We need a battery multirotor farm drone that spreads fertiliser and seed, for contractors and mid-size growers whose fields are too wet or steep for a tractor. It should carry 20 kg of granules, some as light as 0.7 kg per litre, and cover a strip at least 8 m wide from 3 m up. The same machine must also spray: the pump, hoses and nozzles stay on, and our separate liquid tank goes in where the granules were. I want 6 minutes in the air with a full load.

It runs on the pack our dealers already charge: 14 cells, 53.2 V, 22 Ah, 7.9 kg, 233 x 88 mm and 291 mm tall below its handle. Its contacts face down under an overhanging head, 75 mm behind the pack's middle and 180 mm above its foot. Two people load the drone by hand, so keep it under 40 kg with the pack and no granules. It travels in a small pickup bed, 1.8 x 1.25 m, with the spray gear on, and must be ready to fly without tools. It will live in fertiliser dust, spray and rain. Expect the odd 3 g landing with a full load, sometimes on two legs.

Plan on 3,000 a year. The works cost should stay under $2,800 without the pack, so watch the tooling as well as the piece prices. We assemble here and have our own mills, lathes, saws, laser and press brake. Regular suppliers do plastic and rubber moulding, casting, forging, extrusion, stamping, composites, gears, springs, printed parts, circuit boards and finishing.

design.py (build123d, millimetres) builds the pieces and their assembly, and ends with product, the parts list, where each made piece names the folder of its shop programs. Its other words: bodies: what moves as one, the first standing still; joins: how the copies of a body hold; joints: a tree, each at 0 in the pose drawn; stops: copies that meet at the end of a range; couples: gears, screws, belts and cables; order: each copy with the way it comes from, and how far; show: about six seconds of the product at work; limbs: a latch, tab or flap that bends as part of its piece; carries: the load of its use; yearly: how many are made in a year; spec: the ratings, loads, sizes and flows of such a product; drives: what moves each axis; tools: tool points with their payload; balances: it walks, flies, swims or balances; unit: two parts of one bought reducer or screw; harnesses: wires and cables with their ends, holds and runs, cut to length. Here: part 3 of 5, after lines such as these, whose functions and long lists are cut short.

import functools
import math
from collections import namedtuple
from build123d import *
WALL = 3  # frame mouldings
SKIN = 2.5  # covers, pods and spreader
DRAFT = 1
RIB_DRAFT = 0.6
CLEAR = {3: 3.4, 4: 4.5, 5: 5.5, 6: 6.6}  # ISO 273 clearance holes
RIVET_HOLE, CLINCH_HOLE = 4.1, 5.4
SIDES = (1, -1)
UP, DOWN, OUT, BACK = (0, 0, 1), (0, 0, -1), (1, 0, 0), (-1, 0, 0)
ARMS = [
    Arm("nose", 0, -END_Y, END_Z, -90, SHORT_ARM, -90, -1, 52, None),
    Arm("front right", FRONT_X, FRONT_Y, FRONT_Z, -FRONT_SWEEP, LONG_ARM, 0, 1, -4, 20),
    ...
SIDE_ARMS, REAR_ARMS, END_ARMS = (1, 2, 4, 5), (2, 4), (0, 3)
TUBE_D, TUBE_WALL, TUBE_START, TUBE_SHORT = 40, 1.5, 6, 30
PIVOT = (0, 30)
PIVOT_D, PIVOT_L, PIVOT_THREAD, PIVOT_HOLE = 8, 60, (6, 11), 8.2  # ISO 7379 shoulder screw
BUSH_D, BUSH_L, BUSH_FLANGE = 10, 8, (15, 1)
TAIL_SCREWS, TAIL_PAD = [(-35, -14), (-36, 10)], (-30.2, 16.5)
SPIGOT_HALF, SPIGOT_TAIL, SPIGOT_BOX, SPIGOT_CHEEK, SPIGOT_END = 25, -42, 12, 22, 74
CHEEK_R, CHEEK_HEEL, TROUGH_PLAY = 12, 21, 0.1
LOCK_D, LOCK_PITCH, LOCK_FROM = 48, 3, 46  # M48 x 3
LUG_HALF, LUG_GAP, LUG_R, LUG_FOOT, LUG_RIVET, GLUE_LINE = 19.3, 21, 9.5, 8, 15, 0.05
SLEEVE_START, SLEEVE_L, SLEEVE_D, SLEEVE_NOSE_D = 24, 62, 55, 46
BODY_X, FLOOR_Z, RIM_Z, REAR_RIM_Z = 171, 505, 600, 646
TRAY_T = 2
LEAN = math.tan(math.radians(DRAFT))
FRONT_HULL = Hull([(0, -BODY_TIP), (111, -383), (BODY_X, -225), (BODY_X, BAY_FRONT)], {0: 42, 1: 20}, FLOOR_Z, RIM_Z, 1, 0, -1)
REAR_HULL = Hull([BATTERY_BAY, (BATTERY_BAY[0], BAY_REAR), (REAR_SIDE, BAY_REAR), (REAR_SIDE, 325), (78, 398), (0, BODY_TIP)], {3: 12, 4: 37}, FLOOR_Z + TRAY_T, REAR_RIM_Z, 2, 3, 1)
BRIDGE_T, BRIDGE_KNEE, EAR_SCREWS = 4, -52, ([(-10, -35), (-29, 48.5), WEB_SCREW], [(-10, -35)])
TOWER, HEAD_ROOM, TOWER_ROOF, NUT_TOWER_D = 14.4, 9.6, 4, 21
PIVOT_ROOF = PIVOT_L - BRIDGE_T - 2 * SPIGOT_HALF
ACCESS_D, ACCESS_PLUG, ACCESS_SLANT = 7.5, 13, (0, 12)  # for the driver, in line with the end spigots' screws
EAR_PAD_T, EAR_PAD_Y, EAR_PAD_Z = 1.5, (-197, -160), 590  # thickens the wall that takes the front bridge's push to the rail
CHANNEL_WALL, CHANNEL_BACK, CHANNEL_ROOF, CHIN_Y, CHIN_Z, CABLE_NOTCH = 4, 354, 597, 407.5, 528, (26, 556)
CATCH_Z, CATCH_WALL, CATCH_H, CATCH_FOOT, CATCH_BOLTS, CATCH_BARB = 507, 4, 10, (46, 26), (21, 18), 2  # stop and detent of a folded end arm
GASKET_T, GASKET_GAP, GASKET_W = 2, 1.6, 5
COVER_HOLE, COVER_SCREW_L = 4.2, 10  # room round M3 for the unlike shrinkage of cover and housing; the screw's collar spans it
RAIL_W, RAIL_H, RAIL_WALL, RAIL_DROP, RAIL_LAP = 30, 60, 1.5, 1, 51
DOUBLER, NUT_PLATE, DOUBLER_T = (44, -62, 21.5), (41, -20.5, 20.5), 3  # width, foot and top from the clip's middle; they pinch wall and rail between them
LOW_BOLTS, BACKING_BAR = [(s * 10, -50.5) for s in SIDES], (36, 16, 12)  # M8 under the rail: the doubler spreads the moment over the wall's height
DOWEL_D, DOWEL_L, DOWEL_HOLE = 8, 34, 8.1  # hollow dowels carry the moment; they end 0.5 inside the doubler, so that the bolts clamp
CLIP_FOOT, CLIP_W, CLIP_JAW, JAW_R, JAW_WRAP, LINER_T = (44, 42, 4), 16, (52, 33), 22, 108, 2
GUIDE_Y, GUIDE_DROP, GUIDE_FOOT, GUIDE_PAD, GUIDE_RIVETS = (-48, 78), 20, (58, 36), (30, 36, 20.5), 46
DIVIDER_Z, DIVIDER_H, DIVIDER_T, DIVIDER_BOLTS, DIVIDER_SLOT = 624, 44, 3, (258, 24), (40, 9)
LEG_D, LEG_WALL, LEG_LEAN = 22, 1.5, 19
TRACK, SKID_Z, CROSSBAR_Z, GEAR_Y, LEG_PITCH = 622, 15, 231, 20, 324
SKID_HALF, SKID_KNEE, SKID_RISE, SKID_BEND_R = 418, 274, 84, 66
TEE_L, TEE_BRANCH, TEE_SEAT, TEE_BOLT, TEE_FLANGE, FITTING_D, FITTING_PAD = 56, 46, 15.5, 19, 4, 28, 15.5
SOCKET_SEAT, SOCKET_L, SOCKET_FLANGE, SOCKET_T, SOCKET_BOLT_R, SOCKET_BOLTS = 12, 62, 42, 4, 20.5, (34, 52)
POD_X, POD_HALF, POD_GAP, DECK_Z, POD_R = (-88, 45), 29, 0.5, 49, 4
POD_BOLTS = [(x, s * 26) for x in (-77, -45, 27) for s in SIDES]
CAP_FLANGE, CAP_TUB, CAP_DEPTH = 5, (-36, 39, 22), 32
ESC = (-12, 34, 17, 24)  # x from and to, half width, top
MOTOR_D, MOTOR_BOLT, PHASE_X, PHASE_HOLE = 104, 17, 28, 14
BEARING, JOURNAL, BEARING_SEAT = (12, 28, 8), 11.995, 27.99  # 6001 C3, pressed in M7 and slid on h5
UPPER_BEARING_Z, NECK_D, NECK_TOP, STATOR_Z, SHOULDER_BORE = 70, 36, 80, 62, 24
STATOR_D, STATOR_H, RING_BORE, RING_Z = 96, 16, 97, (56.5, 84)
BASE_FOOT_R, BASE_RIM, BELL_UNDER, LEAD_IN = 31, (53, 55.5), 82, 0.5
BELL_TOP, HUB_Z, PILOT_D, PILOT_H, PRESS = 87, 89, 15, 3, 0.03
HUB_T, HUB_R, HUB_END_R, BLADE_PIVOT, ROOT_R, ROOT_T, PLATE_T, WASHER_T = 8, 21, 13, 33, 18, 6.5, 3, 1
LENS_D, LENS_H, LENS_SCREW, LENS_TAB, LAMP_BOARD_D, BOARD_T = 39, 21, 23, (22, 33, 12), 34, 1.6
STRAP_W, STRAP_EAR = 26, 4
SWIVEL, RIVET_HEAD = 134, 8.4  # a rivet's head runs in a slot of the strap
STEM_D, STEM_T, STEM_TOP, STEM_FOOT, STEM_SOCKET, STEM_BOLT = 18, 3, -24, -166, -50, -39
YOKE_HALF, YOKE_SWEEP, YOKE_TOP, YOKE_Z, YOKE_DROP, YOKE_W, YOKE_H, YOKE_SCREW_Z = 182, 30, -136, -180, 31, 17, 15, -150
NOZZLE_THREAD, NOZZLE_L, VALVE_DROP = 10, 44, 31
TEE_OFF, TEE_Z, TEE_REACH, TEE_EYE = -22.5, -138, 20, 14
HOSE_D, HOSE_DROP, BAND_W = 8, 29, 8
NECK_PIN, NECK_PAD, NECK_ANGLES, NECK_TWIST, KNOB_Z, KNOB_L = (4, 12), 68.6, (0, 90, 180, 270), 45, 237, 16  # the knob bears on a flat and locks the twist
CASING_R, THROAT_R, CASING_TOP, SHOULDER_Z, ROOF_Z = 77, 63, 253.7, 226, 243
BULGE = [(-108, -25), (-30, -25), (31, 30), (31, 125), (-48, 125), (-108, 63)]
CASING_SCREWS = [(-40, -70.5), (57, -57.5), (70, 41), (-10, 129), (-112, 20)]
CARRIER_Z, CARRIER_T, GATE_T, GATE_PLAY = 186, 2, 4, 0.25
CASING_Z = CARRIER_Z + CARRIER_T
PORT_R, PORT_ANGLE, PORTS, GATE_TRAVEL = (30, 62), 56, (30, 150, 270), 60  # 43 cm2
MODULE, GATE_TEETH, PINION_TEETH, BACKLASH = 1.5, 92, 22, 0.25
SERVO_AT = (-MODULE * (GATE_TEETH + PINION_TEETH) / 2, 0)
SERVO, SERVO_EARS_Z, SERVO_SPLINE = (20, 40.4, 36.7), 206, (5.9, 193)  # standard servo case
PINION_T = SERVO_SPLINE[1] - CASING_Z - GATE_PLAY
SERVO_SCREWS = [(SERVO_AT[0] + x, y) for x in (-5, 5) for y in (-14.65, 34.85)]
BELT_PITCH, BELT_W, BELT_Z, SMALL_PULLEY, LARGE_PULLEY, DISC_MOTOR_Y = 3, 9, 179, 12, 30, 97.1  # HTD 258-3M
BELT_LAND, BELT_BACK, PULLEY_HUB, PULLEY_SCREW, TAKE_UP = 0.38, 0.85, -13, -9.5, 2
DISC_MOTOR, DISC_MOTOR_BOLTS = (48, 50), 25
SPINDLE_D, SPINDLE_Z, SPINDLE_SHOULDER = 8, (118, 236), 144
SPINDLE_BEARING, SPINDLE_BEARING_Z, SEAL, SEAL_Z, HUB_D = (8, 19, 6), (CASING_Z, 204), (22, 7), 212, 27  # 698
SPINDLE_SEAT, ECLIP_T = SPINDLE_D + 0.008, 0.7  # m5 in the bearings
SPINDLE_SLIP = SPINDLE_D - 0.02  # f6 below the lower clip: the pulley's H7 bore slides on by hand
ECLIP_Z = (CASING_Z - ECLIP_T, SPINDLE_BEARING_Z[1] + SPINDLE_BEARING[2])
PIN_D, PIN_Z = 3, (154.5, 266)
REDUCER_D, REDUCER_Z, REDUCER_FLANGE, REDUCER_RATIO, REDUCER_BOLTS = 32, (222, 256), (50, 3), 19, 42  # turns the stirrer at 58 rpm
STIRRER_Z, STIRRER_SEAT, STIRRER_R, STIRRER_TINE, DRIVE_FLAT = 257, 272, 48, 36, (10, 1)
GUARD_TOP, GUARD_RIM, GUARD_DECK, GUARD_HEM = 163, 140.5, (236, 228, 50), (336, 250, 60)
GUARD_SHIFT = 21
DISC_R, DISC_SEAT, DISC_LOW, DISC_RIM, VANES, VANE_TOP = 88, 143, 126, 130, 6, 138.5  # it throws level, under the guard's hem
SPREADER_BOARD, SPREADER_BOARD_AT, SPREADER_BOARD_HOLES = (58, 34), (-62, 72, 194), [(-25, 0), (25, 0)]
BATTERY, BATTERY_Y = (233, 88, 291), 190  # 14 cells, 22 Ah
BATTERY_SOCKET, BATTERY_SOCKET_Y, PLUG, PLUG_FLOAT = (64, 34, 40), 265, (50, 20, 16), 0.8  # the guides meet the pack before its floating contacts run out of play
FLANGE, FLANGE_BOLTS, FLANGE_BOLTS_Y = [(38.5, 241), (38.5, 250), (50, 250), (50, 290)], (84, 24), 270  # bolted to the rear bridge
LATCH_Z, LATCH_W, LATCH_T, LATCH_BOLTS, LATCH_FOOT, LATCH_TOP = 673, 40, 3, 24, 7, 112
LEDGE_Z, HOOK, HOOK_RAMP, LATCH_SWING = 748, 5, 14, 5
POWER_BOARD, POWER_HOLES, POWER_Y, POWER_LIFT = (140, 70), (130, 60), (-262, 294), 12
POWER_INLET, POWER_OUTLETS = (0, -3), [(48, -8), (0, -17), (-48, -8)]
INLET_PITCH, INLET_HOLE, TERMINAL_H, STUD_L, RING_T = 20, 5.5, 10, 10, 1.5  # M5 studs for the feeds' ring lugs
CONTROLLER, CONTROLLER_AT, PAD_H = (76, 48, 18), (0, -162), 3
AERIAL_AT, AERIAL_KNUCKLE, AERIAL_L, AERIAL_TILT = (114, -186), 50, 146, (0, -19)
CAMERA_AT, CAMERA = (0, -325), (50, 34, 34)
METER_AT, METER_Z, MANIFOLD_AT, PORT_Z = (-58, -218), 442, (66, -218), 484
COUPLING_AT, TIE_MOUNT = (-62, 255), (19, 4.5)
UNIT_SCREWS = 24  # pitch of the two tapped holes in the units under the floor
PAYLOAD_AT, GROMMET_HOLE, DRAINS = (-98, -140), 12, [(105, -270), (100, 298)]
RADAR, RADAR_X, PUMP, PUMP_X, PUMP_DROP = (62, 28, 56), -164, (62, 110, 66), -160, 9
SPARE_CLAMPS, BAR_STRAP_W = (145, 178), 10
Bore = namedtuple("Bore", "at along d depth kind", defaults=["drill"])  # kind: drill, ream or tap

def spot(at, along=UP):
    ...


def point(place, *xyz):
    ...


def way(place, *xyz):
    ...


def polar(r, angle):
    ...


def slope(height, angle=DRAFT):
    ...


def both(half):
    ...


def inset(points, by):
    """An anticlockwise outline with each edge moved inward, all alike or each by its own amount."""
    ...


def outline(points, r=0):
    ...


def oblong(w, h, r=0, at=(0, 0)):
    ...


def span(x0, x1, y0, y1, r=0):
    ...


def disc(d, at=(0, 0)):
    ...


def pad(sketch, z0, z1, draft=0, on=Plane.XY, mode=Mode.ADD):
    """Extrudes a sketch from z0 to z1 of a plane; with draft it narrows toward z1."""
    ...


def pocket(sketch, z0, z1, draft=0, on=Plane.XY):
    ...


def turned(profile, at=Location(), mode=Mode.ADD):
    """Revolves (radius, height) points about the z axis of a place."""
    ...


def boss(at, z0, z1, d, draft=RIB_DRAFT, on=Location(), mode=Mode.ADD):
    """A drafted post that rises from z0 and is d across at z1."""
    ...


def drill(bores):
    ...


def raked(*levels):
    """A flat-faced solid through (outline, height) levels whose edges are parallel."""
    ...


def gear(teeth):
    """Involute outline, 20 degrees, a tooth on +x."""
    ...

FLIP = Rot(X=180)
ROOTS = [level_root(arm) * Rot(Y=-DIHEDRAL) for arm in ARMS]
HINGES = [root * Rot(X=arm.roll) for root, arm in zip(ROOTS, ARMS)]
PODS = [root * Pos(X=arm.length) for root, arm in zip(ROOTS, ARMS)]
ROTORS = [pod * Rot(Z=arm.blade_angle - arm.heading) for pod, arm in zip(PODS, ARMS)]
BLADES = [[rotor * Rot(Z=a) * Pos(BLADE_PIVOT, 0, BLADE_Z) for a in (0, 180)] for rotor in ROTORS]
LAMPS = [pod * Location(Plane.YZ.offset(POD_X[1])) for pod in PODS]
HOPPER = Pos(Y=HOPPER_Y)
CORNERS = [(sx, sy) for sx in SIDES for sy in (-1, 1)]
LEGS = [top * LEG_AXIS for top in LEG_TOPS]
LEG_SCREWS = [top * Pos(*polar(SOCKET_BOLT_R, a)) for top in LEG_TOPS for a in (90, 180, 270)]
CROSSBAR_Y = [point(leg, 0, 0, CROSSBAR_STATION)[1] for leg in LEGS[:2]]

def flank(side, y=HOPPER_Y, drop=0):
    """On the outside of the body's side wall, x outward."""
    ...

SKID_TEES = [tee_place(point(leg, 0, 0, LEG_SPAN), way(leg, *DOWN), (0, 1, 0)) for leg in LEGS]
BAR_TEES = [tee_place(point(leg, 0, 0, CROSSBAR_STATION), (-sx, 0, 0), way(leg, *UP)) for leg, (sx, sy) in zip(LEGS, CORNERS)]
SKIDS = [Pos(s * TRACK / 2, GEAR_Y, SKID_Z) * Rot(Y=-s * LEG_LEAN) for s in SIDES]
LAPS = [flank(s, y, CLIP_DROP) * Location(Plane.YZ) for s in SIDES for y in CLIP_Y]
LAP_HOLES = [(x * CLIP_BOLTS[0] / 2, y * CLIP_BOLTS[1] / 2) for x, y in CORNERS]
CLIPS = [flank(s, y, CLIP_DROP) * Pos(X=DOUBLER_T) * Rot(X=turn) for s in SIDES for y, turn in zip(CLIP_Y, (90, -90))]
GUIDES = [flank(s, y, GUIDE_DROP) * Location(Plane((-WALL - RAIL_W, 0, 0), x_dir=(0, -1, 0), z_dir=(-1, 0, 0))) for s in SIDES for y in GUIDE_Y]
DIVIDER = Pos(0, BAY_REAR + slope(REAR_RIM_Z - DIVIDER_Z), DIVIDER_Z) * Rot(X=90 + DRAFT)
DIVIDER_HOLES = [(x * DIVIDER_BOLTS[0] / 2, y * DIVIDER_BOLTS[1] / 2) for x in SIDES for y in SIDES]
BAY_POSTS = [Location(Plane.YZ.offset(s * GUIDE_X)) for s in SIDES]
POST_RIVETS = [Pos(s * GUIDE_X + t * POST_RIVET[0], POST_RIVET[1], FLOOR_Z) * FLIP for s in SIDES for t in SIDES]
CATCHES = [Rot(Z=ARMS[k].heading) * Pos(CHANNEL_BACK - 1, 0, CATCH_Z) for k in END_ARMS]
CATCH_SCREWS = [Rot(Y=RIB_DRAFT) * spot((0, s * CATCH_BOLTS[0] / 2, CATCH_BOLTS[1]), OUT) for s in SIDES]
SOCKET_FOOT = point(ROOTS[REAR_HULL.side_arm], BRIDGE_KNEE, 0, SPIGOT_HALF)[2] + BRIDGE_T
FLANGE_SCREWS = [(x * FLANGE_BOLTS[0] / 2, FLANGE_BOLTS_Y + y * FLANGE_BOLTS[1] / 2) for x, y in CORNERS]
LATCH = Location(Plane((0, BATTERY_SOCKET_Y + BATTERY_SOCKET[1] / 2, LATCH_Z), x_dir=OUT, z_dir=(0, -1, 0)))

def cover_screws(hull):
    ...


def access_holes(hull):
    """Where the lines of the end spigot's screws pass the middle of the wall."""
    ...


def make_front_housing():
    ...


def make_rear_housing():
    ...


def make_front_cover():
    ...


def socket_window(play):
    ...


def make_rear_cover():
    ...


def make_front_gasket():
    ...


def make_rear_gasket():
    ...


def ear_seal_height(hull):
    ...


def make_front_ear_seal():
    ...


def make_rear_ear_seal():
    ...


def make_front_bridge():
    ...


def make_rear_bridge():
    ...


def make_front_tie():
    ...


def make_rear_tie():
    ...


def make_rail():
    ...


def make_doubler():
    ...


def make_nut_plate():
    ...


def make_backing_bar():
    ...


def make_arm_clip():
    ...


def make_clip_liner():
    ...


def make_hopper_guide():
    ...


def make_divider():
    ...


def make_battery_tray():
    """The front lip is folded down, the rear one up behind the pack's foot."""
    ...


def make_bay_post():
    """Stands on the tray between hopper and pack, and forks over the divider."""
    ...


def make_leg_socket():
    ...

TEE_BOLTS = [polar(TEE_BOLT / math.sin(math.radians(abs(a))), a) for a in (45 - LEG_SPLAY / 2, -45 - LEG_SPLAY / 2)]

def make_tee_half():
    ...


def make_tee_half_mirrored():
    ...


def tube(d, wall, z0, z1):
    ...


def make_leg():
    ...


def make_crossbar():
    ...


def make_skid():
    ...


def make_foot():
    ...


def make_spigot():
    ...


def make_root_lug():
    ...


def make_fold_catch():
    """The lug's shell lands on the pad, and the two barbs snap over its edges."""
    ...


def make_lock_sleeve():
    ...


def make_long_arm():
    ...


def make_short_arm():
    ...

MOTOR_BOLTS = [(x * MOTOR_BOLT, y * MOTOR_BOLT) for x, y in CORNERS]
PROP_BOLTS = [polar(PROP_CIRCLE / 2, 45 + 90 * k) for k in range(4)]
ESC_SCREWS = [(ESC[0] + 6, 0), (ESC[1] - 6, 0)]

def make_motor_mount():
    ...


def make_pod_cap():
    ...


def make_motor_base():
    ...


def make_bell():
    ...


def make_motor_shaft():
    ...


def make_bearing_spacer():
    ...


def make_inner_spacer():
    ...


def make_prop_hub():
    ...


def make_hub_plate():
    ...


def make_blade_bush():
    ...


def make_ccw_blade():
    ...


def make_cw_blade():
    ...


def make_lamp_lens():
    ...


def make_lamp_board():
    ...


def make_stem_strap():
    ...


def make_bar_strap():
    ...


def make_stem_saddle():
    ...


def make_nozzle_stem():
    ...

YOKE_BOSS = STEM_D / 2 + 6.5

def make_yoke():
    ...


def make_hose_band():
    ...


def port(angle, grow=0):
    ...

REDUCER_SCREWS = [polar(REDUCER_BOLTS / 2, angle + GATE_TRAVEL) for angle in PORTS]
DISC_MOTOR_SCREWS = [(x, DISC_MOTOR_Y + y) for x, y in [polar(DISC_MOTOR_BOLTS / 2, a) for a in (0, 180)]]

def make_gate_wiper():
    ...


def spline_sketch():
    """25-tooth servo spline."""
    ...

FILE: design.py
def make_gate_pinion():
    with BuildPart() as pinion:
        pad(gear(PINION_TEETH), 0, PINION_T)
        boss((0, 0), PINION_T, PINION_T + 3.3, 11, DRAFT)
        pocket(spline_sketch(), PINION_T, PINION_T + 4)
        drill([Bore((0, 0, 0), UP, CLEAR[3], PINION_T), Bore((0, 0, 0), UP, 7, PINION_T - 2)])
    return pinion.part


def guard_skirt(wall=0):
    rim = Pos(Z=GUARD_RIM) * oblong(GUARD_HEM[0] - 4 * wall, GUARD_HEM[1] - 2.4 * wall, GUARD_HEM[2] - wall, (0, GUARD_SHIFT))
    deck = Pos(Z=GUARD_TOP - wall) * oblong(GUARD_DECK[0] - 0.6 * wall, GUARD_DECK[1] - 1.4 * wall, GUARD_DECK[2] - wall / 2, (0, GUARD_SHIFT))
    return loft([rim, deck], ruled=True, mode=Mode.PRIVATE) + extrude(rim, amount=-1.5, mode=Mode.PRIVATE)


def make_spreader_guard():
    with BuildPart() as guard:
        for wall, mode, z0, z1 in ((-0.3, Mode.ADD, GUARD_TOP - 1, CARRIER_Z), (2, Mode.SUBTRACT, CARRIER_Z, GUARD_TOP - 1)):
            for plan in (disc(2 * (CASING_R - wall)), outline(inset(BULGE, wall), 8 - wall)):
                pad(plan, z0, z1, DRAFT, mode=mode)
        add(guard_skirt() - guard_skirt(SKIN))
        add([boss(at, GUARD_TOP - 1, CARRIER_Z, 9, mode=Mode.PRIVATE) for at in CASING_SCREWS])
        for angle in PORTS:  # chutes
            pad(port(angle, 2.2), GUARD_TOP - 1, CARRIER_Z, RIB_DRAFT)
            pocket(port(angle, 0.4), GUARD_TOP - SKIN, CARRIER_Z, RIB_DRAFT)
        for at in CASING_SCREWS:
            boss(at, CARRIER_Z, GUARD_TOP, 2.5, 0.55, mode=Mode.SUBTRACT)
        drill([Bore((0, 0, GUARD_TOP), DOWN, SPINDLE_D + 0.6, SKIN)])
    return guard.part


SPINDLE_BORES = [Bore((SPINDLE_D / 2, 0, PIN_Z[0]), BACK, PIN_D, SPINDLE_D + 2)]
SPINDLE_PROFILE = [(2.3, SPINDLE_Z[0]), (3, SPINDLE_Z[0] + 0.7), (3, SPINDLE_SHOULDER), (3.5, SPINDLE_SHOULDER), (SPINDLE_SLIP / 2, SPINDLE_SHOULDER + 1)]
SPINDLE_FLAT = (BELT_Z + PULLEY_SCREW, 6, 0.5)


def make_spindle():
    z, width, depth = SPINDLE_FLAT
    with BuildPart() as spindle:
        turned([(0, SPINDLE_Z[0]), *SPINDLE_PROFILE, (SPINDLE_SLIP / 2, ECLIP_Z[0]), (SPINDLE_SEAT / 2, ECLIP_Z[0]),
                (SPINDLE_SEAT / 2, SPINDLE_Z[1] - 1.5), (SPINDLE_D / 2 - 0.7, SPINDLE_Z[1]), (0, SPINDLE_Z[1])])
        for groove in ECLIP_Z:  # DIN 6799 size 6
            turned([(3, groove - 0.05), (5, groove - 0.05), (5, groove + ECLIP_T + 0.05), (3, groove + ECLIP_T + 0.05)], mode=Mode.SUBTRACT)
        pocket(span(SPINDLE_D / 2 - depth, 9, -9, 9), z - width / 2, z + width / 2)
        pocket(span(SPINDLE_D / 2 - DRIVE_FLAT[1], 9, -9, 9), SPINDLE_Z[1] - DRIVE_FLAT[0], SPINDLE_Z[1])
        drill(SPINDLE_BORES)
    return spindle.part


STIRRER_BORES = [Bore((9, 0, PIN_Z[1]), (-1, 0, 0), PIN_D, 19)]


def stirrer_moulding():
    with BuildPart() as stirrer:
        turned([(0, STIRRER_Z), (15, STIRRER_Z), (15, STIRRER_Z + 1.5), (8, STIRRER_Z + 4), (7.6, STIRRER_SEAT), (0, STIRRER_SEAT + 5)])
        pad(oblong(9, 2 * STIRRER_R, 4), STIRRER_Z, STIRRER_Z + 4.5, DRAFT)
        for s in SIDES:
            boss((0, s * (STIRRER_R - 4.5)), STIRRER_Z, STIRRER_Z - STIRRER_TINE, 4.4, DRAFT)
        turned([(0, STIRRER_Z), (SPINDLE_D / 2 + 0.2, STIRRER_Z), (SPINDLE_D / 2 + 0.03, STIRRER_SEAT), (0, STIRRER_SEAT)], mode=Mode.SUBTRACT)
    return stirrer.part


def make_stirrer():
    with BuildPart() as stirrer:
        add(stirrer_moulding())
        drill(STIRRER_BORES)
    return stirrer.part


DISC_UNDERSIDE = [(13, DISC_SEAT), (21, DISC_LOW), (22.6, DISC_LOW), (23, DISC_RIM), (DISC_R, DISC_RIM)]


def make_spreader_disc():
    top, bore, face = PIN_Z[0] + PIN_D / 2, SPINDLE_D / 2 + 0.1, DISC_RIM + SKIN
    strip = lambda start, stop, half, z: ([(start, -half), (stop, -half), (stop, half), (start, half)], z)
    with BuildPart() as plate:
        turned([(bore, DISC_SEAT), *DISC_UNDERSIDE, (DISC_R, face), (20.7, face), (14.4, DISC_SEAT + WALL), (9, DISC_SEAT + WALL), (8.6, top), (bore + 0.15, top)])
        with PolarLocations(0, VANES):
            add(raked(strip(24, DISC_R - 1, 1.1, face), strip(27, DISC_R - 2, 0.9, VANE_TOP)))
            add(raked(strip(22, 28, 0.9, DISC_LOW + 0.3), strip(22, 62, 1.1, DISC_RIM)))
        pocket(oblong(20, PIN_D + 0.1), top - PIN_D, top)
    return plate.part


# ---- Boards
def board(size, holes):
    with BuildPart() as pcb:
        with BuildSketch():
            RectangleRounded(*size, 3)
            with Locations(*holes):
                Circle(1.6, mode=Mode.SUBTRACT)
        extrude(amount=BOARD_T)
    return pcb.part


POWER_BOARD_HOLES = [(x * POWER_HOLES[0] / 2, y * POWER_HOLES[1] / 2) for x, y in CORNERS]


def make_power_board():
    with BuildPart() as pcb:
        add(board(POWER_BOARD, POWER_BOARD_HOLES))
        with Locations(POWER_INLET), GridLocations(INLET_PITCH, 0, 2, 1):
            Hole(INLET_HOLE / 2)
    return pcb.part


def make_spreader_board():
    return board(SPREADER_BOARD, SPREADER_BOARD_HOLES)


def make_damping_pad():
    with BuildPart() as foam:
        pad(oblong(*CONTROLLER[:2], 4), 0, PAD_H)
    return foam.part


# ---- Standard parts
def hexagon(across):
    return outline([polar(across / math.sqrt(3), 60 * k) for k in range(6)])


def screw(d, length, head, key):
    """head: its (radius, height) outline from the bearing face up."""
    top = head[-1][1]
    with BuildPart() as part:
        turned([(0, -length), (0.38 * d, -length), (d / 2, 0.12 * d - length), (d / 2, 0), *head, (0, top)])
        pocket(hexagon(key), top, 0.45 * top)
    return part.part


def cap_screw(d, length):
    r = {3: 2.75, 4: 3.5, 5: 4.25, 6: 5}[d]
    return screw(d, length, [(r, 0), (r, 0.9 * d), (0.9 * r, d)], 0.8 * d)


def button_screw(d, length):
    r = {3: 2.85, 4: 3.8, 5: 4.75, 6: 5.25, 8: 7}[d]
    return screw(d, length, [(r, 0), (r, 0.08 * d), (0.8 * r, 0.35 * d), (0.45 * r, 0.55 * d)], 0.62 * d)


def tapping_screw(d, length):
    return screw(d, length, [(0.95 * d, 0), (0.95 * d, 0.48 * d), (0.62 * d, 0.83 * d)], 0.6 * d)


def sunk_screw(d, length):
    with BuildPart() as part:
        turned([(0, -length), (0.38 * d, -length), (d / 2, 0.12 * d - length), (d / 2, -0.62 * d), (1.12 * d, 0), (0, 0)])
        pocket(hexagon(0.62 * d), 0, -0.45 * d)
    return part.part


def set_screw(d, length):
    with BuildPart() as part:
        turned([(0, -length), (0.38 * d, -length), (d / 2, 0.12 * d - length), (d / 2, 0), (0, 0)])
        pocket(hexagon(d / 2), 0, -0.4 * length)
    return part.part


def nut(d, across, height, collar=0):
    with BuildPart() as part:
        pad(hexagon(across), 0, height)
        if collar:
            pad(disc(0.93 * across), height, collar)
        Hole(d / 2)
    return part.part


def lock_nut(d):
    return nut(d, *{3: (5.5, 2.4, 4), 4: (7, 3.2, 5), 5: (8, 4.7, 6.2), 6: (10, 5.2, 7)}[d])


def round_part(profile):
    with BuildPart() as part:
        turned(profile)
    return part.part


def ring(bore, d, z0, z1):
    return round_part([(bore / 2, z0), (d / 2, z0), (d / 2, z1), (bore / 2, z1)])


def make_clinch_nut():
    return round_part([(2, -0.9), (CLINCH_HOLE / 2, -0.9), (CLINCH_HOLE / 2, 0), (3.95, 0), (3.95, 2), (2, 2)])


def blind_rivet(grip, closed=False):
    """4 mm dome rivet, as set."""
    with BuildPart() as body:
        with BuildSketch(Plane.XZ):
            with BuildLine():
                Polyline((RIVET_HEAD / 2, 0.59), (RIVET_HEAD / 2, 0), (2, 0), (2, -grip))
                Spline((2, -grip), (2.9, -grip - 1.6), (2.16, -grip - 4), tangents=((1, 0), (-0.2, -1)))
                Polyline((2.16, -grip - 4), (1.225, -grip - 4), (1.225, 1.7))
                ThreePointArc((1.225, 1.7), (2.69, 1.39), (RIVET_HEAD / 2, 0.59))
            make_face()
        revolve(axis=Axis.Z)
        if closed:
            pad(disc(3), -grip - 4, -grip - 3)
    return body.part


def grommet(panel):
    return round_part([(2.4, 2), (8, 2), (8, 0), (GROMMET_HOLE / 2, 0), (GROMMET_HOLE / 2, -panel), (8, -panel), (7, -panel - 2), (2.4, -panel - 2)])


def make_cover_screw():
    """ISO 7380-2 M3: button head with a collar 6.9 across."""
    return screw(3, COVER_SCREW_L, [(3.45, 0), (3.45, 0.7), (2.6, 0.7), (2.1, 1.25), (1.35, 1.65)], 2)


def make_pivot_bolt():
    (d, length), r = PIVOT_THREAD, PIVOT_D / 2 - 0.015  # f9
    with BuildPart() as bolt:
        turned([(0, -PIVOT_L - length), (d / 2 - 0.7, -PIVOT_L - length), (d / 2, 0.7 - PIVOT_L - length), (d / 2, -PIVOT_L), (r - 0.2, -PIVOT_L), (r, 0.2 - PIVOT_L), (r, 0), (6.5, 0), (6.5, 5), (6, 5.5), (0, 5.5)])
        pocket(hexagon(4), 5.5, 2.2)
    return bolt.part


def make_access_plug():
    r, top = ACCESS_D / 2 + 0.15, 4.5
    return round_part([(0, top - ACCESS_PLUG), (r - 1, top - ACCESS_PLUG), (r, top + 2 - ACCESS_PLUG), (r, top - 1), (r - 1, top), (0, top)])


def make_pivot_bush():
    (flange, t), bore, r = BUSH_FLANGE, PIVOT_D / 2 + 0.02, (BUSH_D + PRESS) / 2  # s7 in H7
    return round_part([(bore, t - BUSH_L), (r, t - BUSH_L), (r, 0), (flange / 2, 0), (flange / 2, t), (bore, t)])


def make_cable_bush():
    r = PHASE_HOLE / 2 + 0.04
    return round_part([(6, -1.5), (8, -1.5), (8, 0), (r, 0), (r, 11), (6, 11)])


def make_e_clip():
    with BuildPart() as clip:
        tube(12, 3, 0, ECLIP_T)
        pocket(span(0, 7, -2.55, 2.55), 0, ECLIP_T)
    return clip.part


def make_neck_pin():  # grooves left off
    r, length = NECK_PIN[0] / 2, NECK_PIN[1]
    return round_part([(0, 1 - length), (r - 0.5, 1 - length), (r, 1.5 - length), (r, 1), (0, 1)])


def make_neck_knob():  # knurl left off
    return round_part([(0, -KNOB_L), (1.5, -KNOB_L), (2, 0.5 - KNOB_L), (2, 0), (4, 0), (4, 6), (8, 6), (8, 9.5), (0, 9.5)])


# ---- Bought units
def make_stator():
    with BuildPart() as stator:
        with BuildSketch(Plane.XY.offset(STATOR_Z)):
            Circle(STATOR_D / 2)
            Circle(NECK_D / 2 + 0.02, mode=Mode.SUBTRACT)
            with PolarLocations(STATOR_D / 2, 36):
                Rectangle(5, 2, mode=Mode.SUBTRACT)
        extrude(amount=STATOR_H)
        turned([(35, STATOR_Z), (36.5, STATOR_Z - 3), (43, STATOR_Z - 3), (44.5, STATOR_Z), (44.5, STATOR_Z + STATOR_H), (43, STATOR_Z + STATOR_H + 3), (36.5, STATOR_Z + STATOR_H + 3), (35, STATOR_Z + STATOR_H)])
    return stator.part


ESC_FOOT = SKIN - CAP_DEPTH
ESC_BORES = [Bore((*at, ESC_FOOT), UP, 3, 7) for at in ESC_SCREWS]


def make_speed_controller():
    with BuildPart() as unit:
        pad(span(ESC[0], ESC[1], -ESC[2], ESC[2], 3), ESC_FOOT, ESC[3])
        drill(ESC_BORES)
    return unit.part


NOZZLE_TOP = YOKE_H + 6


def make_nozzle_body():
    with BuildPart() as body:
        turned([(0, -NOZZLE_L - 10), (6.5, -NOZZLE_L - 10), (6.5, -NOZZLE_L), (7.5, -NOZZLE_L), (7.5, 0), (NOZZLE_THREAD / 2, 0), (NOZZLE_THREAD / 2, NOZZLE_TOP), (0, NOZZLE_TOP)])
        turned([(0, 0), (7, 0), (7, 13), (13, 13), (14, 15), (14, 25), (13, 27), (8, 28), (7.5, 39), (6, 40), (0, 40)], spot((0, 0, -VALVE_DROP), (1, 0, 0)))
        drill([Bore((0, 0, NOZZLE_TOP), DOWN, 4, 80)])
    return body.part


def make_nozzle_cap():
    with BuildPart() as cap:
        turned([(6.5, 0), (10, 0), (11.5, -3), (11.5, -15), (8, -22), (5.5, -23), (4.5, -29), (0.6, -29), (0.6, -24), (2, -22), (2, -10), (6.5, -10)])
        for s in SIDES:
            pad(span(s * 10, s * 14.5, -2.5, 2.5, 1), -4, -15)
    return cap.part


def push_in_port(at, along, length, d=HOSE_D):
    turned([(0, 0), (d / 2 + 1.5, 0), (d / 2 + 1.5, length - 11), (d / 2 + 3, length - 10), (d / 2 + 3, length - 3), (d / 2 + 1, length - 3), (d / 2 + 1, length - 1.5), (d / 2 + 3, length - 1.5), (d / 2 + 3, length), (0, length)], spot(at, along))
    return Bore(at, along, d - 3, length)


def make_hose_tee():
    centre = (0, TEE_OFF, TEE_Z)
    with BuildPart() as tee:
        pad(span(-6.5, 6.5, YOKE_SCREW_Z - 4, TEE_Z + 6.5, 2), YOKE_BOSS, YOKE_BOSS + TEE_EYE, on=Plane.XZ)
        drill([push_in_port(centre, along, TEE_REACH, d) for along, d in (((1, 0, 0), 6), ((-1, 0, 0), 6), (UP, HOSE_D))])
        drill([Bore((0, -YOKE_BOSS, YOKE_SCREW_Z), (0, -1, 0), CLEAR[3], 15)])
    return tee.part


UNIT_BORES = [Bore((s * UNIT_SCREWS / 2, 0, 0), DOWN, 3, 7) for s in SIDES]
PORT_DROP = PORT_Z - FLOOR_Z


def make_manifold():
    with BuildPart() as unit:
        pad(oblong(36, 20, 3), 0, PORT_DROP - 9)
        ports = [push_in_port((x * 9, 0, PORT_DROP), (0, y, 0), 24) for x, y in CORNERS] + [push_in_port((12, 0, PORT_DROP), (-1, 0, 0), 44, 10)]
        drill(ports + UNIT_BORES)
    return unit.part


def make_flow_meter():
    z = METER_Z - FLOOR_Z
    with BuildPart() as unit:
        pad(oblong(34, 16, 4), 0, -9)
        pad(oblong(18, 18, 5), 0, z)
        pad(disc(34, (0, z)), -13, 13, on=Plane.XZ)
        drill([push_in_port((0, 0, PORT_DROP), (1, 0, 0), 24, 10), push_in_port((0, 0, PORT_DROP), DOWN, PORT_DROP - z + 42, 10), *UNIT_BORES])
    return unit.part


def make_tank_coupling():
    with BuildPart() as unit:
        pad(oblong(34, 16, 4), 0, -9)
        pad(disc(20), 0, PORT_DROP - 22)
        drill([push_in_port((0, 0, PORT_DROP), BACK, 24, 10), Bore((0, 0, PORT_DROP + 3), DOWN, 12, 25), *UNIT_BORES])
    return unit.part


def make_tie_mount():
    side, height = TIE_MOUNT
    with BuildPart() as mount:
        pad(oblong(side, side, 2), 0, 1.4)
        pad(oblong(10, 6, 1), 1, height)
        pocket(oblong(5.4, 8), 1.4, height - 1.2)
    return mount.part


def make_camera():
    width, depth, height = CAMERA
    with BuildPart() as unit:
        pad(oblong(width, depth, 6), 0, -height, 5)
        pad(oblong(2 * width + 6, depth - 12, 5), 0, -12, 5)
        pad(disc(20, (0, -height / 2 - 3)), 0, depth / 2 + 5, on=Plane.XZ)
        pocket(disc(13, (0, -height / 2 - 3)), depth / 2 + 3, depth / 2 + 5, on=Plane.XZ)
        drill(UNIT_BORES)
    return unit.part


def make_aerial_base():
    with BuildPart() as base:
        turned([(0, 11), (3, 11), (3, 0), (7, 0), (7, -12), (6.3, -13), (6.3, 2.5 - AERIAL_KNUCKLE), (0, 2.5 - AERIAL_KNUCKLE)])
        with Locations((0, 0, -AERIAL_KNUCKLE)):
            Sphere(6, mode=Mode.SUBTRACT)
    return base.part


def make_aerial_whip():
    with BuildPart() as whip:
        Sphere(6)
        turned([(0, -1), (5.8, -1), (5.5, -90), (3.5, 2 - AERIAL_L), (2, -AERIAL_L), (0, -AERIAL_L)])
    return whip.part


BAR_UNIT_BORES = [Bore((x * 18, -POD_GAP, z * (LEG_D / 2 + 7.5)), (0, -1, 0), 4, 9) for x, z in CORNERS]


def make_radar():
    """Origin on the crossbar's axis."""
    width, depth, height = RADAR
    with BuildPart() as unit:
        pad(oblong(width - 14, height - 6, 3), POD_GAP, 24, on=Plane.XZ)
        pad(oblong(width, height, 6, (-7, 0)), 24, 24 + depth, on=Plane.XZ)
        fillet(unit.edges().group_by(Axis.Y)[0], 3)
        drill([Bore((-width, 0, 0), (1, 0, 0), LEG_D, 2 * width), *BAR_UNIT_BORES])
    return unit.part


PUMP_PORTS = [(x, 22 - PUMP[1], PUMP[2] / 2 - PUMP_DROP + 14) for x in (-14, 14)]


def make_pump():
    """Origin on the crossbar's axis."""
    width, length, height = PUMP
    with BuildPart() as unit:
        pad(oblong(width - 12, 48, 3), POD_GAP, 16, on=Plane.XZ)
        pad(disc(width - 8, (0, -PUMP_DROP)), 14, length - 40, on=Plane.XZ)
        pad(oblong(width, height, 7, (0, -PUMP_DROP)), length - 44, length, on=Plane.XZ)
        ports = [push_in_port((x, y, z - 20), UP, 20, 10) for x, y, z in PUMP_PORTS]
        drill([Bore((-width, 0, 0), (1, 0, 0), LEG_D, 2 * width), *BAR_UNIT_BORES, *ports])
    return unit.part


SOCKET_TOP = REAR_RIM_Z + BATTERY_SOCKET[2]


def make_battery():
    width, depth, height = BATTERY
    head, reach = SOCKET_TOP + 0.5 - REAR_HULL.floor, BATTERY_SOCKET_Y - BATTERY_Y
    back, ledge = reach + BATTERY_SOCKET[1] / 2 - 0.5, LEDGE_Z - REAR_HULL.floor
    with BuildPart() as pack:
        pad(oblong(width, depth, 8), 0, height)
        chamfer(pack.edges().filter_by(Plane.XY), 4)
        pad(outline([(0, head), (back - 2, head), (back, head + 4), (back, ledge), (back - HOOK - 2, ledge), (depth / 2 - 5, height - 6), (0, height - 6)]), -44, 44, on=Plane.YZ)
        pocket(oblong(PLUG[0] + 2 * PLUG_FLOAT, PLUG[1] + 2 * PLUG_FLOAT, 4, (0, reach)), head, head + PLUG[2] + 1)
        pocket(oblong(PLUG[0] + 5, PLUG[1] + 5, 6, (0, reach)), head, head + 2, 45)
        pad(oblong(170, 76, 16, (0, height)), -11, 11, on=Plane.XZ)
        pocket(oblong(136, 24, 8, (0, height + 12)), -11, 11, on=Plane.XZ)
        for s in SIDES:
            add([pad(oblong(width - 50, 8, 3, (0, z)), s * (depth / 2 - 1.5), s * depth / 2, on=Plane.XZ, mode=Mode.PRIVATE) for z in range(40, 170, 24)], mode=Mode.SUBTRACT)
    return pack.part


LATCH_BORES = [Bore(point(LATCH, s * LATCH_BOLTS / 2, 0, 0), way(LATCH, *UP), 4, 11) for s in SIDES]


def make_battery_socket():
    top = SOCKET_TOP + PLUG[2]
    with BuildPart() as unit:
        pad(outline(both(FLANGE), 1), SOCKET_FOOT, REAR_RIM_Z)
        pad(socket_window(0), REAR_RIM_Z, SOCKET_TOP)
        pad(oblong(*PLUG[:2], 4, (0, BATTERY_SOCKET_Y)), SOCKET_TOP, top)
        chamfer(unit.edges().group_by(Axis.Z)[-1], 2)
        drill([*[Bore((s * 13, BATTERY_SOCKET_Y, top), DOWN, 12, 14) for s in SIDES], *[Bore((0, BATTERY_SOCKET_Y + y, top), DOWN, 2, 10) for y in (-4, 0, 4)], *LATCH_BORES])
        with Locations(*[(*at, REAR_RIM_Z) for at in FLANGE_SCREWS]):
            CounterSinkHole(CLEAR[4] / 2, 4.48, counter_sink_angle=90)
    return unit.part


def make_battery_latch():
    """A leaf on the socket's back: the pack pushes it aside going down, and a thumb frees it."""
    hook = LEDGE_Z + 0.3 - LATCH_Z
    with BuildPart() as latch:
        pad(span(-LATCH_W / 2, LATCH_W / 2, -LATCH_FOOT, LATCH_TOP, 5), -LATCH_T, 0, DRAFT)
        pad(span(2 - LATCH_W / 2, LATCH_W / 2 - 2, hook, hook + SKIN), 0, HOOK, RIB_DRAFT)
        with GridLocations(8, 0, 5, 1):
            add(raked(*[([(-half, hook + 1), (half, hook + 1), (half, y), (-half, y)], z) for half, y, z in ((1.1, hook + HOOK_RAMP, 0), (1, hook + SKIN, HOOK))]))
        for k in range(1, 4):
            pad(oblong(LATCH_W - 10, 2, 0.8, (0, LATCH_TOP - 5 * k)), 0, 0.8, 10)
        with GridLocations(LATCH_BOLTS, 0, 2, 1):
            Hole(CLEAR[4] / 2)
    return latch.part


# JST GH sockets on top of the avionics: pins, x, y
CONTROLLER_SOCKETS = {"front": (8, 22, -16), "rear": (8, 0, 14), "pack": (3, -26, -1), "gnss": (6, -24, 14), "radio": (5, 26, 14), "radar": (4, -26, -16), "meter": (3, -4, -16)}
RECEIVER_SOCKETS = {"radio": (5, 0, 4), "camera": (4, 0, -14)}


def avionics(size, sockets):
    with BuildPart() as unit:
        pad(oblong(*size[:2], 4), 0, size[2])
        chamfer(unit.edges().group_by(Axis.Z)[-1], 1)
        for pins, x, y in sockets.values():
            pocket(oblong(1.25 * pins + 1.7, 4.6, at=(x, y)), size[2], size[2] - 3.3)
    return unit.part


def make_feed_terminal():
    top = TERMINAL_H + STUD_L
    with BuildPart() as terminal:
        turned([(0, -3), (INLET_HOLE / 2 - 0.05, -3), (INLET_HOLE / 2 - 0.05, 1), (2.5, 1), (2.5, top - LEAD_IN), (2, top), (0, top)])
        pad(hexagon(10), 0, TERMINAL_H)
    return terminal.part


def make_payload_socket():
    """M12 A-coded, on an M16 x 1.5 panel thread."""
    return round_part([(0, 13), (8, 13), (8, 0), (10, 0), (10, -3), (6, -3), (6, -13), (4.2, -13), (4.2, -4), (0, -4)])


def make_servo_case():
    (width, length, height), x = SERVO, SERVO_AT[0]
    low = SERVO_SPLINE[1] + 5.4
    with BuildPart() as case:
        pad(oblong(width, length, 1, (x, 10.1)), low, low + height)
        pad(oblong(width, 56, 1.5, (x, 10.1)), SERVO_EARS_Z, SERVO_EARS_Z + SKIN)
        pad(disc(13, SERVO_AT), low - 1.6, low)
        drill([Bore((*SERVO_AT, low - 2), UP, SERVO_SPLINE[0] + 0.1, 6), *[Bore((*at, SERVO_EARS_Z), UP, 3.2, SKIN) for at in SERVO_SCREWS]])
    return case.part


def make_servo_output():
    with BuildPart() as output:
        pad(spline_sketch(), 0, 3.6)
        pad(disc(SERVO_SPLINE[0]), 3.6, 9.4)
        drill([Bore((0, 0, 0), UP, 3, 5)])
    return output.part


DISC_MOTOR_BORES = [Bore((*at, CASING_Z), UP, 3, 6) for at in DISC_MOTOR_SCREWS]


def make_disc_motor():
    with BuildPart() as motor:
        pad(disc(DISC_MOTOR[0], (0, DISC_MOTOR_Y)), CASING_Z, CASING_Z + DISC_MOTOR[1])
        pad(disc(16.3, (0, DISC_MOTOR_Y)), CASING_Z - 1.5, CASING_Z)
        drill([Bore((0, DISC_MOTOR_Y, CARRIER_Z), UP, 5.1, 22), *DISC_MOTOR_BORES])
    return motor.part


def make_disc_motor_shaft():
    with BuildPart() as shaft:
        pad(disc(5), BELT_Z + PULLEY_HUB, CARRIER_Z + 22)
        pocket(span(2, 4, -3, 3), BELT_Z + PULLEY_HUB, BELT_Z)
    return shaft.part


REDUCER_SPLIT = SPINDLE_Z[1] + 4


def make_reducer_case():
    (low, high), r, (flange, t) = REDUCER_Z, REDUCER_D / 2, REDUCER_FLANGE
    pilot, bore = SEAL[0] / 2 - 0.2, SPINDLE_D / 2 + 0.05
    with BuildPart() as case:
        turned([(7.2, low - 2), (pilot - 0.5, low - 2), (pilot, low - 1.5), (pilot, low), (flange / 2, low), (flange / 2, low + t), (r, low + t), (r, high - 1), (r - 1, high), (bore, high), (bore, REDUCER_SPLIT + 0.2), (7.2, REDUCER_SPLIT + 0.2)])
        drill([Bore((*at, low), UP, 3.2, t) for at in REDUCER_SCREWS])
    return case.part


def make_reducer_input():
    with BuildPart() as hub:
        pad(disc(14), SPINDLE_Z[1] - DRIVE_FLAT[0] + 0.5, REDUCER_SPLIT)
        with BuildSketch() as bore:
            Circle(SPINDLE_D / 2 + 0.02)
            split(bisect_by=Plane.YZ.offset(SPINDLE_D / 2 - DRIVE_FLAT[1] + 0.02), keep=Keep.BOTTOM)
        pocket(bore.face(), REDUCER_Z[0], SPINDLE_Z[1] + 0.5)
    return hub.part


def make_reducer_output():
    with BuildPart() as shaft:
        pad(disc(SPINDLE_D), REDUCER_SPLIT + 0.2, STIRRER_SEAT)
        chamfer(shaft.edges().sort_by(Axis.Z)[-1], LEAD_IN)
        drill(STIRRER_BORES)
    return shaft.part


def pitch_r(teeth):
    return teeth * BELT_PITCH / math.tau


def pulley(teeth, bore, hub, thread):  # HTD 3M
    r, half = pitch_r(teeth) - BELT_LAND, BELT_W / 2 + 0.5
    with BuildPart() as wheel:
        with BuildSketch():
            Circle(r)
            with PolarLocations(r - 0.35, teeth):
                Circle(0.93, mode=Mode.SUBTRACT)
        extrude(amount=half, both=True)
        for s in SIDES:
            pad(disc(2 * r + 4), s * half, s * (half + 1))
        pad(disc(hub), PULLEY_HUB, -half - 1)
        drill([Bore((0, 0, PULLEY_HUB), UP, bore, 20), Bore((0, 0, PULLEY_SCREW), OUT, thread, hub)])
    return wheel.part


def make_belt():  # teeth left off
    with BuildPart() as belt:
        for off, mode in ((BELT_BACK, Mode.ADD), (-BELT_LAND, Mode.SUBTRACT)):
            large, small = pitch_r(LARGE_PULLEY) + off, pitch_r(SMALL_PULLEY) + off
            lean = math.degrees(math.asin((large - small) / DISC_MOTOR_Y))
            (x0, y0), (x1, y1) = polar(large, lean), polar(small, lean)
            with BuildSketch():
                with BuildLine():
                    ThreePointArc((-x0, y0), (0, -large), (x0, y0))
                    ThreePointArc((-x1, DISC_MOTOR_Y + y1), (0, DISC_MOTOR_Y + small), (x1, DISC_MOTOR_Y + y1))
                    for s in SIDES:
                        Line((s * x0, y0), (s * x1, DISC_MOTOR_Y + y1))
                make_face()
            extrude(amount=BELT_W / 2, both=True, mode=mode)
    return belt.part


# ---- Places of fasteners and fittings
def hinge_bolt(k, at):
    """The two seats, for heads or a nut, on a line through hinge k."""
    if k in SIDE_ARMS:
        line = ROOTS[k] * Pos(at[0], at[1] * math.cos(math.radians(ARMS[k].roll)))
        return line * Pos(Z=SPIGOT_HALF + BRIDGE_T), line * Pos(Z=-SPIGOT_HALF - (PIVOT_ROOF if at == PIVOT else TOWER_ROOF + BRIDGE_T)) * FLIP
    _, y, z = point(HINGES[k], *at, 0)
    half = PIVOT_L / 2 if at == PIVOT else SPIGOT_HALF + CHANNEL_WALL + slope(CHANNEL_ROOF - z + 3, RIB_DRAFT)
    return [spot((s * half, y, z), (s, 0, 0)) for s in SIDES]


def on_floor(at, lift=0):
    return Pos(*at, (REAR_HULL if at[1] > 0 else FRONT_HULL).floor + lift)


COVER_SCREWS = [Pos(x, y, hull.rim) for hull in (FRONT_HULL, REAR_HULL) for x, y, _ in cover_screws(hull)]
EAR_POSTS = [hinge_bolt(k, at)[0] for k in SIDE_ARMS for at in EAR_SCREWS[k in REAR_ARMS]]
SPIGOT_SIDES = [(k, side) for k in range(6) for side in (0, 1) if not (side and k in SIDE_ARMS)]
TEES = SKID_TEES + BAR_TEES
ACCESS_HOLES = access_holes(FRONT_HULL) + access_holes(REAR_HULL)
RADAR_AT, PUMP_AT = Pos(RADAR_X, CROSSBAR_Y[0], CROSSBAR_Z), Pos(PUMP_X, CROSSBAR_Y[1], CROSSBAR_Z)

SPARE_STRAPS = [Pos(x, y, CROSSBAR_Z) * Rot(X=90) for x, y in zip(SPARE_CLAMPS, CROSSBAR_Y)]
BAR_STRAPS = [unit * Pos(X=s * 18) * Rot(X=-90) for unit in (RADAR_AT, PUMP_AT) for s in SIDES]
STRAP_SEAT = POD_GAP + STRAP_EAR
AERIALS = [on_floor((s * AERIAL_AT[0], AERIAL_AT[1])) for s in SIDES]
TIE_MOUNTS = {}  # the piece that each is stuck on, and its place with x along the bundle
for side, rail_copy in zip(SIDES, ("Rail-1", "Rail-2")):
    TIE_MOUNTS["ear", side] = "Front housing-1", Location(Plane((side * 172, -230, FLOOR_Z), x_dir=(side, 0.5, 0), z_dir=DOWN))
    TIE_MOUNTS["rail", side] = rail_copy, flank(side, -30, RAIL_DROP + RAIL_H) * Location(Plane((-WALL - RAIL_W / 2, 0, 0), x_dir=(0, side, 0), z_dir=DOWN))
    TIE_MOUNTS["side", side] = "Rear housing-1", flank(side, 210, 72) * Location(Plane((0, 0, 0), x_dir=(0, side, 0), z_dir=OUT))
    for mouth_end, station, thickness in (("Rear", 204, WALL), ("Front", -174, WALL + EAR_PAD_T)):
        TIE_MOUNTS[mouth_end, side] = f"{mouth_end} housing-1", flank(side, station, 49) * Location(Plane((-thickness, 0, 0), x_dir=(0, -side, 0), z_dir=BACK))
for index, joint_place in enumerate(HINGES):
    upward = -1 if ARMS[index].roll == 180 else 1
    TIE_MOUNTS["root", index] = f"Spigot-{index + 1}", joint_place * Location(Plane((-20.5, -2, -upward * (TUBE_D / 2 + TROUGH_PLAY - slope(2))), x_dir=BACK, z_dir=(0, LEAN, upward)))
PINION = HOPPER * Pos(*SERVO_AT) * Rot(Z=180 / PINION_TEETH)
SMALL_WHEEL = HOPPER * Pos(0, DISC_MOTOR_Y, BELT_Z)
STEM_WALL = STEM_D / 2 + WALL + slope(STEM_BOLT + 3 - STEM_SOCKET, RIB_DRAFT)

if __name__ == "__main__":
    rail, arm_clip, clip_liner, hopper_guide = make_rail(), make_arm_clip(), make_clip_liner(), make_hopper_guide()
    front_ear_seal, rear_ear_seal, gate_wiper, cover_screw = make_front_ear_seal(), make_rear_ear_seal(), make_gate_wiper(), make_cover_screw()
    doubler, backing_bar, nut_plate, clinch_nut, bay_post, socket_screw = make_doubler(), make_backing_bar(), make_nut_plate(), make_clinch_nut(), make_bay_post(), sunk_screw(4, 12)
    pivot_bolt, fold_catch, access_plug, inner_spacer, feed_terminal, neck_pin = make_pivot_bolt(), make_fold_catch(), make_access_plug(), make_inner_spacer(), make_feed_terminal(), make_neck_pin()
    leg_socket, leg, crossbar, skid, foot = make_leg_socket(), make_leg(), make_crossbar(), make_skid(), make_foot()
    tee_half, tee_half_mirrored, bar_strap = make_tee_half(), make_tee_half_mirrored(), make_bar_strap()
    spigot, root_lug, lock_sleeve, long_arm, short_arm, bush = make_spigot(), make_root_lug(), make_lock_sleeve(), make_long_arm(), make_short_arm(), make_pivot_bush()
    motor_mount, pod_cap, speed_controller, lamp_lens, lamp_board = make_motor_mount(), make_pod_cap(), make_speed_controller(), make_lamp_lens(), make_lamp_board()
    motor_base, stator, bell, motor_shaft, spacer = make_motor_base(), make_stator(), make_bell(), make_motor_shaft(), make_bearing_spacer()
    magnet_ring, outer_ring, inner_ring = ring(RING_BORE, MOTOR_D, *RING_Z), ring(17.7, BEARING[1], 0, BEARING[2]), ring(BEARING[0], 17.1, 0, BEARING[2])
    prop_hub, hub_plate, blade_bush, ccw_blade, cw_blade = make_prop_hub(), make_hub_plate(), make_blade_bush(), make_ccw_blade(), make_cw_blade()
    stem_strap, stem_saddle, nozzle_stem, yoke, hose_band = make_stem_strap(), make_stem_saddle(), make_nozzle_stem(), make_yoke(), make_hose_band()
    nozzle_body, nozzle_cap, hose_tee, aerial_base, aerial_whip = make_nozzle_body(), make_nozzle_cap(), make_hose_tee(), make_aerial_base(), make_aerial_whip()
    power_board, e_clip, floor_grommet, tie_mount, phase_bush = make_power_board(), make_e_clip(), grommet(WALL), make_tie_mount(), make_cable_bush()
    cap_screw, button_screw, tapping_screw, set_screw, lock_nut, nut, ring, blind_rivet = map(functools.cache, (cap_screw, button_screw, tapping_screw, set_screw, lock_nut, nut, ring, blind_rivet))
    assembly = Compound(children=[
        Location() * make_front_housing(),  # Front housing-1
        Location() * make_rear_housing(),  # Rear housing-1
        Location() * make_front_cover(),  # Front cover-1
        Location() * make_rear_cover(),  # Rear cover-1
        Pos(Z=RIM_Z) * make_front_gasket(),  # Front gasket-1
        Pos(Z=REAR_RIM_Z) * make_rear_gasket(),  # Rear gasket-1
        *[p * ring(3, 4, -5, 0) for p in COVER_SCREWS],  # Cover insert
        *[p * Pos(Z=GASKET_GAP + SKIN) * cover_screw for p in COVER_SCREWS],  # Cover screw
        *[flank(s, drop=RAIL_DROP + RAIL_H / 2) * Pos(X=-WALL - RAIL_W / 2) * rail for s in SIDES],  # Rail
        *[p * arm_clip for p in CLIPS],  # Arm clip
        *[p * clip_liner for p in CLIPS],  # Clip liner
        *[p * doubler for p in LAPS],  # Doubler
        *[p * Pos(Z=-WALL - RAIL_W - DOUBLER_T) * nut_plate for p in LAPS],  # Nut plate
        *[p * Pos(*at, DOUBLER_T) * button_screw(8, 20) for p in LAPS for at in LOW_BOLTS],  # Doubler bolt
        *[p * Pos(0, LOW_BOLTS[0][1], -WALL - BACKING_BAR[2] / 2) * backing_bar for p in LAPS],  # Backing bar
        *[p * Pos(*at, DOUBLER_T + CLIP_FOOT[2]) * cap_screw(4, 45) for p in LAPS for at in LAP_HOLES],  # Rail bolt
        *[p * Pos(*at, -WALL - RAIL_W - DOUBLER_T) * FLIP * clinch_nut for p in LAPS for at in LAP_HOLES],  # Rail nut
        *[p * Pos(*at, RAIL_WALL - WALL - RAIL_W) * ring(4.2, DOWEL_D, 0, DOWEL_L) for p in LAPS for at in LAP_HOLES],  # Rail spacer
        *[p * hopper_guide for p in GUIDES],  # Hopper guide
        *[p * Pos(s * GUIDE_RIVETS / 2, 0, WALL) * blind_rivet(WALL + RAIL_WALL) for p in GUIDES for s in SIDES],  # Guide rivet
        DIVIDER * make_divider(),  # Divider-1
        *[DIVIDER * Pos(*at, DIVIDER_T) * button_screw(4, 12) for at in DIVIDER_HOLES],  # Divider screw
        *[DIVIDER * Pos(*at, -WALL) * FLIP * lock_nut(4) for at in DIVIDER_HOLES],  # Divider nut
        Pos(Z=FLOOR_Z) * make_battery_tray(),  # Battery tray-1
        *[p * bay_post for p in BAY_POSTS],  # Bay post
        *[p * blind_rivet(WALL + RAIL_WALL) for p in POST_RIVETS],  # Post rivet

        *[p * leg_socket for p in LEGS],  # Leg socket
        *[p * Pos(Z=TRAY_T * (p.position.Y > 0)) * FLIP * ring(4, 5, -8, 0) for p in LEG_SCREWS],  # Leg insert
        *[p * Pos(Z=-SOCKET_T) * FLIP * cap_screw(4, 12) for p in LEG_SCREWS],  # Leg screw
        *[p * leg for p in LEGS],  # Leg
        *[p * spot((FITTING_PAD, 0, z), OUT) * cap_screw(4, 40) for p in LEGS for z in SOCKET_BOLTS],  # Leg bolt
        *[p * spot((-FITTING_PAD, 0, z), BACK) * lock_nut(4) for p in LEGS for z in SOCKET_BOLTS],  # Leg nut
        *[Location(Plane((0, y, CROSSBAR_Z), way(tee, *UP), OUT)) * crossbar for y, tee in zip(CROSSBAR_Y, BAR_TEES)],  # Crossbar
        *[p * skid for p in SKIDS],  # Skid
        *[p * spot((0, s * SKID_HALF, 0), (0, s, 0)) * foot for p in SKIDS for s in SIDES],  # Foot
        *[p * tee_half for p in TEES],  # Tee half
        *[p * tee_half_mirrored for p in TEES],  # Tee half mirrored
        *[p * Pos(*at, POD_GAP + TEE_FLANGE) * tapping_screw(4.2, 16) for p in TEES for at in TEE_BOLTS],  # Tee screw

        *[p * spigot for p in HINGES],  # Spigot
        Location() * make_front_bridge(),  # Front bridge-1
        Location() * make_rear_bridge(),  # Rear bridge-1
        Location() * make_front_tie(),  # Front tie-1
        Location() * make_rear_tie(),  # Rear tie-1
        *[Pos(Z=RIM_Z - ear_seal_height(FRONT_HULL) / 2) * Rot(Y=turn) * front_ear_seal for turn in (0, 180)],  # Front ear seal
        *[Pos(Z=REAR_RIM_Z - ear_seal_height(REAR_HULL) / 2) * Rot(Y=turn) * rear_ear_seal for turn in (0, 180)],  # Rear ear seal
        *[p * Pos(Z=-BRIDGE_T) * ring(5, 6, -10, 0) for p in EAR_POSTS],  # Ear insert
        *[p * button_screw(5, 12) for p in EAR_POSTS],  # Ear screw
        *[hinge_bolt(k, at)[side] * cap_screw(5, 12) for k, side in SPIGOT_SIDES for at in TAIL_SCREWS],  # Spigot screw
        *[hinge_bolt(k, at)[1] * cap_screw(5, 16) for k in SIDE_ARMS for at in TAIL_SCREWS],  # Tie screw
        *[hinge_bolt(k, PIVOT)[0] * pivot_bolt for k in range(6)],  # Pivot bolt
        *[hinge_bolt(k, PIVOT)[1] * ring(6.4, 12, 0, 1.6) for k in range(6)],  # Pivot washer
        *[hinge_bolt(k, PIVOT)[1] * Pos(Z=1.6) * lock_nut(6) for k in range(6)],  # Pivot nut
        *[p * access_plug for p in ACCESS_HOLES],  # Access plug
        *[p * fold_catch for p in CATCHES],  # Fold catch
        *[p * seat * Pos(Z=CATCH_WALL) * button_screw(4, 16) for p in CATCHES for seat in CATCH_SCREWS],  # Catch screw
        *[p * seat * Pos(Z=-CHANNEL_WALL) * FLIP * lock_nut(4) for p in CATCHES for seat in CATCH_SCREWS],  # Catch nut
        *[p * root_lug for p in HINGES],  # Root lug
        *[p * spot((*PIVOT, s * LUG_HALF), (0, 0, s)) * bush for p in HINGES for s in SIDES],  # Pivot bush
        *[p * spot((LUG_RIVET, LOCK_D / 2, 0), (0, 1, 0)) * blind_rivet((LOCK_D - TUBE_D) / 2 + TUBE_WALL + 0.3) for p in HINGES],  # Lug rivet
        *[HINGES[k] * Rot(Y=90) * long_arm for k in SIDE_ARMS],  # Long arm
        *[HINGES[k] * Rot(Y=90) * short_arm for k in END_ARMS],  # Short arm
        *[p * spot((SLEEVE_START, 0, 0), OUT) * lock_sleeve for p in HINGES],  # Lock sleeve

        *[p * motor_mount for p in PODS],  # Motor mount
        *[p * pod_cap for p in PODS],  # Pod cap
        *[p * Pos(*at, -POD_GAP - CAP_FLANGE) * FLIP * cap_screw(4, 14) for p in PODS for at in POD_BOLTS],  # Pod screw
        *[p * speed_controller for p in PODS],  # Speed controller
        *[p * Pos(*at, -CAP_DEPTH) * FLIP * button_screw(3, 8) for p in PODS for at in ESC_SCREWS],  # Controller screw
        *[p * lamp_lens for p in LAMPS if p.position.Y < 0],  # Red lens
        *[p * lamp_lens for p in LAMPS if p.position.Y > 0],  # Green lens
        *[p * lamp_board for p in LAMPS],  # Lamp board
        *[p * Pos(s * LENS_SCREW, 0, WALL) * button_screw(3, 8) for p in LAMPS for s in SIDES],  # Lens screw
        *[p * motor_base for p in PODS],  # Motor base
        *[p * Pos(*at, DECK_Z - WALL) * FLIP * cap_screw(4, 10) for p in PODS for at in MOTOR_BOLTS],  # Motor screw
        *[p * Pos(PHASE_X, 0, DECK_Z - WALL) * phase_bush for p in PODS],  # Cable bush
        *[p * stator for p in PODS],  # Stator
        *[p * Pos(Z=z) * outer_ring for p in PODS for z in (DECK_Z, UPPER_BEARING_Z)],  # Motor bearing outer
        *[p * Pos(Z=z) * inner_ring for p in ROTORS for z in (DECK_Z, UPPER_BEARING_Z)],  # Motor bearing inner
        *[p * Pos(Z=DECK_Z + BEARING[2]) * spacer for p in PODS],  # Bearing spacer
        *[p * Pos(Z=DECK_Z + BEARING[2]) * inner_spacer for p in ROTORS],  # Inner spacer
        *[p * bell for p in ROTORS],  # Bell
        *[p * magnet_ring for p in ROTORS],  # Magnet ring
        *[p * motor_shaft for p in ROTORS],  # Motor shaft
        *[p * Pos(Z=DECK_Z - 1.2) * ring(5.3, 15, 0, 1.2) for p in ROTORS],  # Retainer
        *[p * Pos(Z=DECK_Z - 1.2) * FLIP * cap_screw(5, 10) for p in ROTORS],  # Retainer screw
        *[p * Pos(Z=HUB_Z) * prop_hub for p in ROTORS],  # Prop hub
        *[p * Pos(*at, HUB_Z + HUB_T) * cap_screw(3, 14) for p in ROTORS for at in PROP_BOLTS],  # Hub screw
        *[p * ccw_blade for arm, pair in zip(ARMS, BLADES) for p in pair if arm.spin > 0],  # CCW blade
        *[p * cw_blade for arm, pair in zip(ARMS, BLADES) for p in pair if arm.spin < 0],  # CW blade
